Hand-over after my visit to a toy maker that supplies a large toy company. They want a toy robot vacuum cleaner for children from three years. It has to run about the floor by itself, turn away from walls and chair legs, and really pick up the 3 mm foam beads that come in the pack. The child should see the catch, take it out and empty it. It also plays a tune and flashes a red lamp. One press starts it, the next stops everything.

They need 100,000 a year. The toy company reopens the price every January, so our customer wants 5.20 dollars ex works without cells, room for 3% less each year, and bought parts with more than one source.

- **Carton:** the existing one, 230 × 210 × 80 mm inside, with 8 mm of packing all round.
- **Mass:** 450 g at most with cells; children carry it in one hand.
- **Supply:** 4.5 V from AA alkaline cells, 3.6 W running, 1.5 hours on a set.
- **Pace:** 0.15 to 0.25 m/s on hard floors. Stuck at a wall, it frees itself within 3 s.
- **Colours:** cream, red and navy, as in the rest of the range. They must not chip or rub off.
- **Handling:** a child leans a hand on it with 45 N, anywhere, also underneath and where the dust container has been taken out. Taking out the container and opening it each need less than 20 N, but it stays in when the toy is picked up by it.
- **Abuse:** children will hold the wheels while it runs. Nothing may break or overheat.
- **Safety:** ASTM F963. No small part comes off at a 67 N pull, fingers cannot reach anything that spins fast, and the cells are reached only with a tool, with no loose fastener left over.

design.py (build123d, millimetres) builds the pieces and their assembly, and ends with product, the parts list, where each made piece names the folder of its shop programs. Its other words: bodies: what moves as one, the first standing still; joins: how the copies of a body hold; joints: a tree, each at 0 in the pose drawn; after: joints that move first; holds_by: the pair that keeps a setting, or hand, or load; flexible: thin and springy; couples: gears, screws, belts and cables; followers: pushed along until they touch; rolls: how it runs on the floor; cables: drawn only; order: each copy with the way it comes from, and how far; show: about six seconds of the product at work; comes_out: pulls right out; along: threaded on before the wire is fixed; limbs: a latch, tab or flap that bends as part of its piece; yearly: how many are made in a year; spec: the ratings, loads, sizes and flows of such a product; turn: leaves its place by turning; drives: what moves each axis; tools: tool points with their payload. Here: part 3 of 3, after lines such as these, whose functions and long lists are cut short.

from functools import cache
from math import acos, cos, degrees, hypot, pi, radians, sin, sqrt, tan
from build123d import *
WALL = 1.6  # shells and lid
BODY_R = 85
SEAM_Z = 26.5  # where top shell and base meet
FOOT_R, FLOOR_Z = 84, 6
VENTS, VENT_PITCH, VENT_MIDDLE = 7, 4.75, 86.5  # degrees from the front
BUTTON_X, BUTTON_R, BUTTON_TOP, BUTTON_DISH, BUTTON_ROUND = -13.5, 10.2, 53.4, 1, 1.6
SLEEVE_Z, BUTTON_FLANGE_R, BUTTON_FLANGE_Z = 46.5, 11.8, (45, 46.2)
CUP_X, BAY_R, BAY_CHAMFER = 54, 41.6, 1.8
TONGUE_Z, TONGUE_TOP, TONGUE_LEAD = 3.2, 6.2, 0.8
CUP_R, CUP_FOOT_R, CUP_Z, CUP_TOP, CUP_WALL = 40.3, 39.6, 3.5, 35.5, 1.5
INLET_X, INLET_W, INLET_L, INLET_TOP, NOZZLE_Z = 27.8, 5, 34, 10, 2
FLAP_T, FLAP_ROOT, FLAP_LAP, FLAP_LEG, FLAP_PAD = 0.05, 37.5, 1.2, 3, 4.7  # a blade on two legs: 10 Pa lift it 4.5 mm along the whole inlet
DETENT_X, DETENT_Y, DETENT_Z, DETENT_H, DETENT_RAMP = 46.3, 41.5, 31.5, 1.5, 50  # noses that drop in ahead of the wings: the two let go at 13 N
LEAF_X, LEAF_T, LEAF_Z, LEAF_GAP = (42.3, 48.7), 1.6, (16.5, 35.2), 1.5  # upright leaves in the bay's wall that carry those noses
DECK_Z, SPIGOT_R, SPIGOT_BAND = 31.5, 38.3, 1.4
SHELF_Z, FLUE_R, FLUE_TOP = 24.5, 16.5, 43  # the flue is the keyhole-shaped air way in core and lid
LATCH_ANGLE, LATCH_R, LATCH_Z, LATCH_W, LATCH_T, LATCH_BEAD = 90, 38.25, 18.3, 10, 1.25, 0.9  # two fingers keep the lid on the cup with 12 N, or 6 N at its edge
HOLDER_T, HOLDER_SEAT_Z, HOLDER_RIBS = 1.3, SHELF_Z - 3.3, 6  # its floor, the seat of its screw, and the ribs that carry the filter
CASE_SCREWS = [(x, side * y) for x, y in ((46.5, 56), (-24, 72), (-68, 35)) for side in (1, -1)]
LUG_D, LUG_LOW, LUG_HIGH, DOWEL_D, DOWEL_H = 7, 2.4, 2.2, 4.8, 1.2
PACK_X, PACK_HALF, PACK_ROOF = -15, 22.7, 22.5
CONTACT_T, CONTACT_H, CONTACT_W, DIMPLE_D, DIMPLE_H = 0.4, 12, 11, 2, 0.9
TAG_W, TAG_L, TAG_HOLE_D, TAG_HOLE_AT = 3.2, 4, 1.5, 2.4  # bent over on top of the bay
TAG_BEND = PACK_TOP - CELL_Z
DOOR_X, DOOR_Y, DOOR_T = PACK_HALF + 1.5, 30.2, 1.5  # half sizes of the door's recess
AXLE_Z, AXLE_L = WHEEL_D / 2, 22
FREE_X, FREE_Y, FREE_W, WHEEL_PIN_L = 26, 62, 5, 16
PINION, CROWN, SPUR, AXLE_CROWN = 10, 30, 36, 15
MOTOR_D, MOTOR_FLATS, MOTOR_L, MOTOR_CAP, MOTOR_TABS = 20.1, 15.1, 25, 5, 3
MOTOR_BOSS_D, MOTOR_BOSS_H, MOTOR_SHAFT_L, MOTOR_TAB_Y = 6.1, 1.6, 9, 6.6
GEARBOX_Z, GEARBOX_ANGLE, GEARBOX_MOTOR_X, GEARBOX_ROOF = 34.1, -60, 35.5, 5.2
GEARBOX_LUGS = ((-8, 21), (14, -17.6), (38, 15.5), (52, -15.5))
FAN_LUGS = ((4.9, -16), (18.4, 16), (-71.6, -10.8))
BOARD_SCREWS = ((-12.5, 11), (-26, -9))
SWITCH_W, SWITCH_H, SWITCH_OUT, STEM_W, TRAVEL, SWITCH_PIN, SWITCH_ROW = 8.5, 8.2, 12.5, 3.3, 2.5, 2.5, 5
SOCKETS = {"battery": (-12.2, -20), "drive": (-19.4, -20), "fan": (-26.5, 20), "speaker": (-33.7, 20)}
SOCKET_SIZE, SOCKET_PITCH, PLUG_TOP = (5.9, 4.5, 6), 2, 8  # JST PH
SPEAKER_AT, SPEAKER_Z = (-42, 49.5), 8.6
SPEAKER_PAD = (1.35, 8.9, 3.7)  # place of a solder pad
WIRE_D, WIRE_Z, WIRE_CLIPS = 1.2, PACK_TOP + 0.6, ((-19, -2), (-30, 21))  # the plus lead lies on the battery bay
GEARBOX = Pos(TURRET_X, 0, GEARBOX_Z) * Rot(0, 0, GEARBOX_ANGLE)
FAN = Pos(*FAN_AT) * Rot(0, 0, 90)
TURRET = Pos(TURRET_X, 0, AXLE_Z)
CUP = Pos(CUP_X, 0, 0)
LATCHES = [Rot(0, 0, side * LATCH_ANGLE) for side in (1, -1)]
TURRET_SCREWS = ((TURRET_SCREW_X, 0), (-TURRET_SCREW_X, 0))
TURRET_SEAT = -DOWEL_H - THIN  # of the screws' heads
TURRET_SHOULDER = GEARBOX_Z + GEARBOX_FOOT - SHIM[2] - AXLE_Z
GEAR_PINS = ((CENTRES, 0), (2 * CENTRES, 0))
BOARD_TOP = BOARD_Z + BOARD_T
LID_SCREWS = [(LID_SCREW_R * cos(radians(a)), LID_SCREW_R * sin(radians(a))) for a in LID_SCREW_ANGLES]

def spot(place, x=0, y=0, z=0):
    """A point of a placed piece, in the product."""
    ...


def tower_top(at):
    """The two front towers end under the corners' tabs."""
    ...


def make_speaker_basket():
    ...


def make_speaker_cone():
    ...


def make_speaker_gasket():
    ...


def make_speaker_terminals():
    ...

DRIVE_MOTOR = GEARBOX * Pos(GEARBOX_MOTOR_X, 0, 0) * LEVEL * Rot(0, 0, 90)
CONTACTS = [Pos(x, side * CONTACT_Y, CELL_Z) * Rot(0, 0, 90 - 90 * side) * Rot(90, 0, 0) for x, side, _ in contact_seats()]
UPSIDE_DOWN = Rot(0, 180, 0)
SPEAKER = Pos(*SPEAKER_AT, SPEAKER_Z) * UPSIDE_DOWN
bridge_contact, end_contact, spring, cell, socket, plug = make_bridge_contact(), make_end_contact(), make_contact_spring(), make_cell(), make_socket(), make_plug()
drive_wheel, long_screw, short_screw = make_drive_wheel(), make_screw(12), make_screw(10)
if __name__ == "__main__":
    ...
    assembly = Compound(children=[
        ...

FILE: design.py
        *[Pos(*at, BOARD_TOP) * plug for at in SOCKETS.values()],  # Plug
        SPEAKER * make_speaker_basket(),  # Speaker basket-1
        SPEAKER * make_speaker_cone(),  # Speaker cone-1
        SPEAKER * make_speaker_gasket(),  # Speaker gasket-1
        SPEAKER * make_speaker_terminals(),  # Speaker terminals-1
        *[Pos(*at, tower_top(at) - WALL) * UPSIDE_DOWN * long_screw for at in CASE_SCREWS],  # Long screw
        *[GEARBOX * Pos(*at, LUG_HIGH) * long_screw for at in GEARBOX_LUGS],  # Long screw
        *[FAN * Pos(*at, LUG_HIGH) * long_screw for at in FAN_LUGS],  # Long screw
        *[TURRET * Pos(*at, TURRET_SEAT) * UPSIDE_DOWN * short_screw for at in TURRET_SCREWS],  # Short screw
        *[Pos(*at, BOARD_TOP) * short_screw for at in BOARD_SCREWS],  # Short screw
        *[CUP * Pos(*at, FLUE_TOP - WALL) * UPSIDE_DOWN * short_screw for at in LID_SCREWS],  # Short screw
        CUP * Pos(0, 0, HOLDER_SEAT_Z) * UPSIDE_DOWN * short_screw,  # Short screw-8
    ])

UP, DOWN, FORWARD, BACK, LEFT, RIGHT = [0, 0, 1], [0, 0, -1], [1, 0, 0], [-1, 0, 0], [0, 1, 0], [0, -1, 0]
ALONG = [cos(radians(GEARBOX_ANGLE)), sin(radians(GEARBOX_ANGLE)), 0]  # the gearbox, toward its motor
AGAINST = [-v for v in ALONG]
CREAM, RED, NAVY, BLACK, WHITE = "#eeebdd plastic", "#d20a1e plastic", "#1f4478 plastic", "black plastic", "white plastic"
MOTOR = "small brushed DC motor 130, 4.5 V, 13000 rpm, knurled shaft"  # the knurl is drawn plain
SWITCH = "PCB latching push switch 8.5 x 8.5, self-locking"
LOUDSPEAKER = "small loudspeaker 28 x 5, 32 ohm, 0.5 W"
LOADED_RPM, MOTOR_RATED, MOTOR_STALL, GEAR_YIELD = 11000, 0.00055, 0.0036, 0.6  # N m
SPINDLE_RATIO, AXLE_RATIO = CROWN / PINION * (SPUR / PINION) ** 2, AXLE_CROWN / PINION
CUP_TRAVEL, LID_TRAVEL, FLAP_LIFT = 70, 30, 25


def copies(name, first, last):
    return [f"{name}-{k}" for k in range(first, last + 1)]


def made(name, material, finish, **more):
    return {name: {"folder": name.lower().replace(" ", "_"), "material": material, "finish": finish, **more}}


def hinge(name, on, at, axis):
    return {"name": name, "type": "hinge", "on": on, "moves": name, "at": at, "axis": axis}


def latch(name, place):
    y, half = spot(place, LATCH_R + 0.1)[1], LATCH_W / 2 + 0.3
    box = [[-half, y - 1.9, LATCH_Z - 3], [half, y + 1.9, DECK_Z - 0.5]]
    return {"name": name, "of": "Core-1", "box": box, "at": spot(CUP * place, LATCH_R - LATCH_T / 2, 0, DECK_Z - 0.5), "axis": spot(place, y=1), "range": [0, 4]}


def detent(name, side):
    near, far = sorted(side * y for y in (DETENT_Y - DETENT_H - 1, DETENT_Y + LEAF_T + 1))
    box = [[LEAF_X[0] - 0.7, near, LEAF_Z[0] + 0.1], [LEAF_X[1] + 0.7, far, LEAF_Z[1] + 0.1]]
    return {"name": name, "of": "Base-1", "box": box, "at": [DETENT_X, side * (DETENT_Y + LEAF_T / 2), LEAF_Z[0]], "axis": [-side, 0, 0], "range": [0, 4]}


def put(what, way=UP, travel=50):
    return {"put": what if isinstance(what, list) else [what], "from": way, "travel": travel}


def lead(socket, pole, colour, *way):
    """From one pole of a plug, over in an arch away from the board, and on through (point, direction)."""
    x, y = SOCKETS[socket][0] + pole * SOCKET_PITCH / 2, SOCKETS[socket][1]
    out, z, r = 1 if y > 0 else -1, BOARD_TOP + PLUG_TOP - 0.5, 4
    points = [([x, y, z], UP), ([x, y + out * r, z + r], [0, out, 0]), *way]
    return {"d": WIRE_D, "finish": f"{colour} plastic", "through": [["frame", p, d] for p, d in points]}


def motor_lead(socket, pole, colour, place, front, along, *way):
    """Over the motor's housing and down on its terminal."""
    x, y = front + MOTOR_L + MOTOR_TABS - 0.3, -pole * MOTOR_TAB_Y if socket == "fan" else pole * MOTOR_TAB_Y
    return lead(socket, pole, colour, *way, (spot(place, x - 6, y, 11.5), along), (spot(place, x, y, 5.5), DOWN), (spot(place, x, y, 0.5), DOWN))


PLUS_TAG, MINUS_TAG = (spot(place, 0, TAG_BEND + CONTACT_T, -TAG_HOLE_AT) for place in CONTACTS[2:])
POLES = ((-1, "red"), (1, "black"))

product = {
    "name": "Toy robot vacuum cleaner",
    "yearly": 100000,
    "pieces": {
        **made("Base", "ABS", CREAM),
        **made("Top shell", "ABS", CREAM, set=True),
        **made("Corner left", "ABS", NAVY),
        **made("Corner right", "ABS", NAVY),
        **made("Button", "ABS", RED),
        **made("Light strip", "PS", "clear"),
        **made("Dust cup", "PC", "clear", set=True),
        **made("Inlet flap", "PET", "clear", flexible=True),
        **made("Lid", "ABS", RED),
        **made("Core", "ABS", RED),
        **made("Filter holder", "PP", NAVY),
        **made("Filter", "foam", "grey foam"),
        **made("Baffle", "foam", "black foam"),  # both of closed-cell EPDM sponge, which lets no air through
        **made("Port gasket", "foam", "black foam"),
        **made("Fan case", "ABS", WHITE),
        **made("Fan cover", "ABS", WHITE),
        **made("Impeller", "PP", BLACK),
        **made("Gearbox case", "acetal (POM)", BLACK),
        **made("Gearbox cover", "acetal (POM)", BLACK),
        **made("Pinion", "acetal (POM)", WHITE),
        **made("Crown gear", "acetal (POM)", WHITE),
        **made("Spur gear", "acetal (POM)", WHITE),
        **made("Spindle gear", "acetal (POM)", WHITE),
        **made("Axle gear", "acetal (POM)", WHITE),
        **made("Gear pin", "cold-heading steel C10C", "nickel steel"),
        **made("Wheel pin", "cold-heading steel C10C", "nickel steel"),
        **made("Spindle", "cold-heading steel C10C", "nickel steel"),
        **made("Axle", "cold-heading steel C10C", "nickel steel"),
        **made("Turret", "ABS", BLACK),
        **made("Turret cover", "ABS", BLACK),
        **made("Drive wheel", "PP", WHITE),
        **made("Tyre", "TPE", "black rubber"),
        **made("Free wheel", "PP", NAVY),
        **made("Battery door", "ABS", CREAM),
        **made("Bridge contact", "steel DC01", "nickel steel", set=True),
        **made("End contact", "steel DC01", "nickel steel", set=True),
        **made("Contact spring", "spring steel", "nickel steel"),
        **made("Board", "FR4", "green"),
        "Motor": {"bought": MOTOR, "material": "steel", "finish": "zinc steel", "grams": 16.6},
        "Motor shaft": {"bought": MOTOR, "material": "steel", "finish": "steel", "grams": 0.27},
        "Switch": {"bought": SWITCH, "material": "pa66", "finish": BLACK, "grams": 0.97},
        "Switch stem": {"bought": SWITCH, "material": "pom", "finish": WHITE, "grams": 0.13},
        "Lamp": {"bought": "LED 3", "finish": "red plastic"},
        "Socket": {"bought": "JST PH socket B2B-PH-K, 2 poles, 2 A", "material": "pa66", "finish": WHITE, "grams": 0.15},
        "Plug": {"bought": "JST PH plug PHR-2, 2 poles, 2 A", "material": "pa66", "finish": WHITE, "grams": 0.12},
        "Speaker basket": {"bought": LOUDSPEAKER, "material": "zinc steel", "finish": "zinc steel", "grams": 5.2},
        "Speaker cone": {"bought": LOUDSPEAKER, "material": "paper or polyester film", "finish": "black", "grams": 0.16, "flexible": True},
        "Speaker gasket": {"bought": LOUDSPEAKER, "material": "grey board", "finish": "grey", "grams": 0.08},
        "Speaker terminals": {"bought": LOUDSPEAKER, "material": "epoxy board with solder pads", "finish": "green", "grams": 0.03},
        "Cell": {"bought": "CELL AA", "grams": 23},
        "Thrust washer": {"bought": "shim ring 6 x 12 x 0.5, steel, DIN 988", "material": "steel", "finish": "steel", "grams": 0.33},
        "Retaining washer": {"bought": "push-on retaining washer for M2.5 screws, nylon", "material": "pa66", "finish": WHITE, "grams": 0.01},
        "Door screw": {"bought": "ISO7045 M2.5x8"},
        "Door insert": {"bought": "INSERT M2.5x4"},
        "Long screw": {"bought": "TAPPING 2.6x12"},
        "Short screw": {"bought": "TAPPING 2.6x10"},
    },
    "bodies": {
        "frame": ["Base-1"],
        "swivel": ["Turret-1", "Turret cover-1", *copies("Short screw", 1, 2)],
        "axle": ["Axle-1", "Axle gear-1", *copies("Drive wheel", 1, 2), *copies("Tyre", 1, 2)],
        "spindle": ["Spindle-1", "Spindle gear-1", "Pinion-2"],
        "spur": ["Spur gear-1", "Gear pin-1"],
        "crown": ["Crown gear-1", "Gear pin-2"],
        "rotor": ["Motor shaft-1", "Pinion-1"],
        "fan": ["Motor shaft-2", "Impeller-1"],
        "left wheel": ["Free wheel-1"],
        "right wheel": ["Free wheel-2"],
        "button": ["Button-1", "Switch stem-1"],
        "cup": ["Dust cup-1", "Inlet flap-1"],
        "lid": ["Lid-1", "Core-1", "Baffle-1", "Filter holder-1", "Filter-1", *copies("Short screw", 5, 8)],
    },
    "joins": [
        ["Light strip-1", "Top shell-1", "stake"],
        ["Inlet flap-1", "Dust cup-1", "stake"],
        ["Port gasket-1", "Fan case-1", "glue"],
        ["Port gasket-1", "Fan cover-1", "glue"],
        ["Baffle-1", "Core-1", "glue"],
        ["Speaker gasket-1", "Base-1", "glue"],
        ["Button-1", "Switch stem-1", "press"],  # a light push fit; its flange keeps it in the shell
        ["Impeller-1", "Motor shaft-2", "press"],
        ["Pinion-1", "Motor shaft-1", "press"],
        ["Crown gear-1", "Gear pin-2", "press"],
        ["Spur gear-1", "Gear pin-1", "press"],
        ["Spindle gear-1", "Spindle-1", "press"],
        ["Pinion-2", "Spindle-1", "press"],
        ["Axle gear-1", "Axle-1", "press"],
        *[[f"Drive wheel-{k}", "Axle-1", "press"] for k in (1, 2)],
        *[[f"Tyre-{k}", f"Drive wheel-{k}", "overmould"] for k in (1, 2)],
        *[[pin, "Base-1", "snap"] for pin in copies("Wheel pin", 1, 2)],
        *[[plate, "Base-1", "stake"] for plate in copies("Bridge contact", 1, 2) + copies("End contact", 1, 2)],  # each by its bent tag
        ["Contact spring-1", "Bridge contact-2", "solder"],
        ["Contact spring-2", "Bridge contact-1", "solder"],
        ["Contact spring-3", "End contact-2", "solder"],
        ["Base-1", "Door insert-1", "overmould"],
        ["Retaining washer-1", "Door screw-1", "press"],  # it bites into the thread, and keeps the screw in the door
        *[[part, "Board-1", "solder"] for part in ["Switch-1", "Lamp-1", *copies("Socket", 1, 4)]],
        *[[f"Plug-{k}", f"Socket-{k}", "press"] for k in range(1, 5)],  # held by the friction lock that they are sold with
    ],
    # Bump-and-go: the turret turns freely on the driven spindle, and both wheels are fast on its axle, so it cannot change
    # its heading over the floor unless a tyre skids. It runs straight, and the body falls in line behind it like a trailer:
    # the swivel's angle halves in every 60 mm. The tyres, not the thrust washer, set the pull: 0.5 N, against 0.1 N of drag.
    # At a wall a tyre skids, and the spindle carries the turret round until it runs free. Wheel radius over gear ratio (6.7)
    # is more than half the track (6), so either tyre swings it the same way, whichever of them carries the weight.
    "joints": [
        hinge("spindle", "frame", spot(GEARBOX), UP),
        hinge("swivel", "spindle", spot(TURRET, z=TURRET_SHOULDER), UP),  # its neck also runs in the gearbox, and its shoulder carries the weight
        hinge("axle", "swivel", spot(TURRET), LEFT),
        hinge("spur", "frame", spot(GEARBOX, *GEAR_PINS[0]), UP),
        hinge("crown", "frame", spot(GEARBOX, *GEAR_PINS[1]), UP),
        hinge("rotor", "frame", spot(DRIVE_MOTOR), ALONG),
        hinge("fan", "frame", spot(FAN), LEFT),
        hinge("left wheel", "frame", [FREE_X, FREE_Y, AXLE_Z], LEFT),
        hinge("right wheel", "frame", [FREE_X, -FREE_Y, AXLE_Z], LEFT),
        {"name": "button", "type": "slide", "on": "frame", "moves": "button", "at": [BUTTON_X, 0, SLEEVE_Z], "axis": DOWN, "range": [0, TRAVEL]},  # spring and latch are the switch's own
        {"name": "cup", "type": "slide", "on": "frame", "moves": "cup", "at": [CUP_X, 0, TONGUE_TOP], "axis": FORWARD, "range": [0, CUP_TRAVEL], "comes_out": True, "holds_by": ["Base-1", "Dust cup-1"]},
        {"name": "lid", "type": "slide", "on": "cup", "moves": "lid", "at": [CUP_X, 0, CUP_TOP], "axis": UP, "range": [0, LID_TRAVEL], "after": {"cup": CUP_TRAVEL}, "comes_out": True, "holds_by": ["Core-1", "Dust cup-1"]},  # in the bay, the top shell also holds it down
    ],
    "limbs": [
        {"name": "flap", "of": "Inlet flap-1", "box": [[INLET_X - INLET_W, -INLET_L, -1], [FLAP_ROOT, INLET_L, 1]], "at": [FLAP_ROOT, 0, INLET_TOP + FLAP_T], "axis": LEFT, "range": [0, FLAP_LIFT]},
        *[latch(name, place) for name, place in zip(("left latch", "right latch"), LATCHES)],
        *[detent(name, side) for name, side in (("left detent", 1), ("right detent", -1))],
    ],
    "followers": [{"joint": f"{side} {name}", "between": [piece, "Dust cup-1"], "toward": -1} for name, piece in (("detent", "Base-1"), ("latch", "Core-1")) for side in ("left", "right")],
    "couples": [
        {"follows": "axle", "drive": "swivel", "ratio": 1 / AXLE_RATIO, "between": ["Axle gear-1", "Pinion-2"]},
        {"follows": "spur", "drive": "spindle", "ratio": -SPUR / PINION, "between": ["Spur gear-1", "Spindle gear-1"]},
        {"follows": "crown", "drive": "spur", "ratio": -SPUR / PINION, "between": ["Crown gear-1", "Spur gear-1"]},
        {"follows": "rotor", "drive": "crown", "ratio": -CROWN / PINION, "between": ["Pinion-1", "Crown gear-1"]},
    ],
    "rolls": {"along": BACK, "wheels": [["axle", "Tyre-1"], ["axle", "Tyre-2"], ["left wheel", "Free wheel-1"], ["right wheel", "Free wheel-2"]], "driven_by": "axle"},
    "drives": [
        {"joint": "spindle", "by": ["Motor-1", "Motor shaft-1"], "rated": round(MOTOR_RATED * SPINDLE_RATIO * GEAR_YIELD, 3), "peak": round(MOTOR_STALL * SPINDLE_RATIO * GEAR_YIELD, 3), "speed": round(LOADED_RPM * 6 / SPINDLE_RATIO)},
        {"joint": "fan", "by": ["Motor-2", "Motor shaft-2"], "rated": MOTOR_RATED, "peak": MOTOR_STALL, "speed": LOADED_RPM * 6},
    ],
    "tools": [{"on": "Dust cup-1", "at": [INLET_X, 0, INLET_TOP], "payload_kg": 0.005}],  # its inlet, and a fill of beads and paper
    # Supply: one rail of 4.5 V from three AA cells, 0.8 A running and 2.2 A with both motors blocked, on 26 AWG leads to plug J1.
    # It passes the 1.1 A resettable fuse F1 and the transistors Q3 and Q1, which the latching button switches: a second press cuts
    # everything. The two lie back to back, so cells that are put in the wrong way round drive no current, on or off.
    # Drive motor: plug J2. Fan motor: plug J3. Both return through the transistor Q4 and the shunt R5, which U1 reads as a share
    # of the rail, whatever the cells' state: 2.4% running, 4.5% with one blocked. Over 3.6% for half a second, it stops both until the next start.
    # Each motor has 100 nF and a flyback diode on the board.
    # Speaker: the controller U1 plays the tune through Q2, plug J4. Lamp: flashed by U1, on the board. There are no sensors, brakes or encoders.
    "cables": [
        lead("battery", -1, "red", ([-13.2, -29, 43], DOWN), ([-15, -22, 29], [-0.2, 0.8, -0.5]), *[([x, y + end, WIRE_Z], LEFT) for x, y in WIRE_CLIPS for end in (-2, 2)], (PLUS_TAG, LEFT)),
        lead("battery", 1, "black", ([-6, -31, 44], [0.5, -0.1, -0.86]), (MINUS_TAG, DOWN)),
        *[motor_lead("drive", pole, colour, GEARBOX, GEARBOX_MOTOR_X, ALONG, (spot(GEARBOX, 47, 10 + 5 * pole, 13.5), [-0.3, -0.95, -0.1])) for pole, colour in POLES],
        *[motor_lead("fan", pole, colour, FAN, 0, LEFT, ([-24 + pole, 44, 46], [0.2, 0.96, -0.2])) for pole, colour in POLES],
        *[lead("speaker", pole, "yellow", ([SPEAKER_AT[0] + 4 + pole, 35, 41], [-0.3, 0.3, -0.9]), ([SPEAKER_AT[0] + pole * SPEAKER_PAD[0], SPEAKER_AT[1] - SPEAKER_PAD[1], SPEAKER_Z + SPEAKER_PAD[2]], DOWN)) for pole in (-1, 1)],
    ],
    "order": [
        put("Door insert-1"),
        put("Base-1", DOWN, 25),  # moulded round it
        {"group": "bridge 1", "steps": [put("Bridge contact-1"), put("Contact spring-2", RIGHT, 10)]},
        {"group": "bridge 2", "steps": [put("Bridge contact-2"), put("Contact spring-1", LEFT, 10)]},
        {"group": "minus", "steps": [put("End contact-2"), put("Contact spring-3", LEFT, 10)]},
        *[put(contact, DOWN, 30) for contact in ("@bridge 1", "@bridge 2", "@minus", "End contact-1")],
        put(copies("Free wheel", 1, 2), DOWN, 25),
        *[{"put": [f"Wheel pin-{k}"], "path": [[0, -side * WHEEL_PIN_L, 0], [0, 0, 30]]} for k, side in ((1, 1), (2, -1))],
        put(["Speaker basket-1", "Speaker cone-1", "Speaker gasket-1", "Speaker terminals-1"]),
        *[{"group": f"wheel {k}", "steps": [put(f"Drive wheel-{k}"), put(f"Tyre-{k}", way, 10)]} for k, way in ((1, LEFT), (2, RIGHT))],  # the tyre is moulded on
        {"group": "axle", "steps": [put("Axle-1"), put("Axle gear-1", LEFT, 20), put("@wheel 1", LEFT, 10), put("@wheel 2", RIGHT, 10)]},
        {"group": "spindle", "steps": [put("Spindle-1"), put("Pinion-2", DOWN, 10)]},
        {"group": "spur", "steps": [put("Gear pin-1"), put("Spur gear-1", DOWN, 10)]},
        {"group": "crown", "steps": [put("Gear pin-2"), put("Crown gear-1", UP, 15)]},
        {"group": "drive motor", "steps": [put(["Motor-1", "Motor shaft-1"]), put("Pinion-1", AGAINST, 10)]},
        {"group": "drive", "steps": [
            put("Turret-1"), put("@spindle", DOWN, 35), put("Thrust washer-1", UP, 20), put("Gearbox case-1", UP, 20), put("Spindle gear-1", UP, 15),
            put("@axle", DOWN, 25), put("Turret cover-1", DOWN, 15), put(copies("Short screw", 1, 2), DOWN, 15),
            put("@spur", UP, 20), put("@drive motor", UP, 20), put("@crown", UP, 20), put("Gearbox cover-1", UP, 15)]},
        put("@drive"),
        put(copies("Long screw", 7, 10), UP, 15),
        {"group": "fan motor", "steps": [put(["Motor-2", "Motor shaft-2"]), put("Impeller-1", RIGHT, 10)]},
        {"group": "fan", "steps": [put("Fan case-1"), put("@fan motor", UP, 25), put("Fan cover-1", UP, 25)]},
        put("@fan"),
        put(copies("Long screw", 11, 13), UP, 15),
        put("Port gasket-1", FORWARD, 90),
        {"group": "board", "steps": [put("Board-1"), put(["Switch-1", "Switch stem-1"], UP, 10), put(["Lamp-1", *copies("Socket", 1, 4)], UP, 10)]},
        put("@board", UP, 20),
        put(copies("Short screw", 3, 4), UP, 15),
        put(copies("Plug", 1, 4), UP, 10),
        put("Button-1", UP, 15),
        put(["Corner left-1", "Corner right-1"], FORWARD, 30),

        {"group": "top", "steps": [put("Top shell-1"), put("Light strip-1", DOWN, 30)]},
        put("@top", UP, 40),
        put(copies("Long screw", 1, 6), DOWN, 45),
        {"group": "lid", "steps": [put("Core-1"), put("Baffle-1", UP, 15), put("Lid-1", UP, 15), put(copies("Short screw", 5, 7), DOWN, 45), put("Filter-1", DOWN, 20), put("Filter holder-1", DOWN, 15), put("Short screw-8", DOWN, 25)]},
        {"group": "cup", "steps": [put("Dust cup-1"), put("Inlet flap-1", UP, 30), put("@lid", UP, 30)]},
        put("@cup", FORWARD, CUP_TRAVEL),
        put(copies("Cell", 1, 3), DOWN, 25),
        {"group": "door", "steps": [put("Battery door-1"), put("Retaining washer-1", UP, 10)]},
        {"put": ["@door"], "turn": {"at": [PACK_X, DOOR_Y, FLOOR_Z + WALL], "axis": FORWARD, "angle": 8}, "path": [[0, -4.5, -0.6], [0, 0, -15]]},
        put("Door screw-1", DOWN, 15),
    ],
    "show": [
        {"move": {"button": TRAVEL}, "seconds": 0.4},
        {"move": {"button": 1.5}, "light": True, "seconds": 0.2},
        {"move": {"flap": FLAP_LIFT, "fan": 720}, "seconds": 0.2},
        {"move": {"spindle": 1440, "swivel": -1440, "fan": 4320}, "seconds": 1.6, "steady": True},
        {"move": {"spindle": 1800, "fan": 6120}, "seconds": 0.8, "steady": True},
        {"move": {"button": TRAVEL}, "seconds": 0.2},
        {"move": {"button": 0, "flap": 0}, "light": False, "seconds": 0.3},
        {"move": {"cup": CUP_TRAVEL}, "seconds": 0.8},
        {"move": {"lid": LID_TRAVEL}, "seconds": 0.6},
        {"move": {"lid": 0}, "seconds": 0.5},
        {"move": {"cup": 0}, "seconds": 0.7},
    ],
    "spec": {
        "size": [180, 170, 60], "volts": 4.5, "watts": 3.6, "run_hours": 1.5,
        "grams": 370,
        "flows": [
            {"of": "air", "bar": 0.002, "in": [INLET_X, 0, TONGUE_TOP - 1], "out": [CUP_X + 28, 0, INLET_TOP], "open": {"flap": FLAP_LIFT}, "bore": 3.2},  # with beads, into the cup
            {"of": "air", "bar": 0.002, "in": [INLET_X, 0, TONGUE_TOP - 1], "out": spot(Rot(0, 0, VENT_MIDDLE), BODY_R - 1, 0, SEAM_Z - 4), "open": {"flap": FLAP_LIFT}, "bore": 2},  # 0.8 l/s, on through filter and fan to the vents
        ],
    },
}
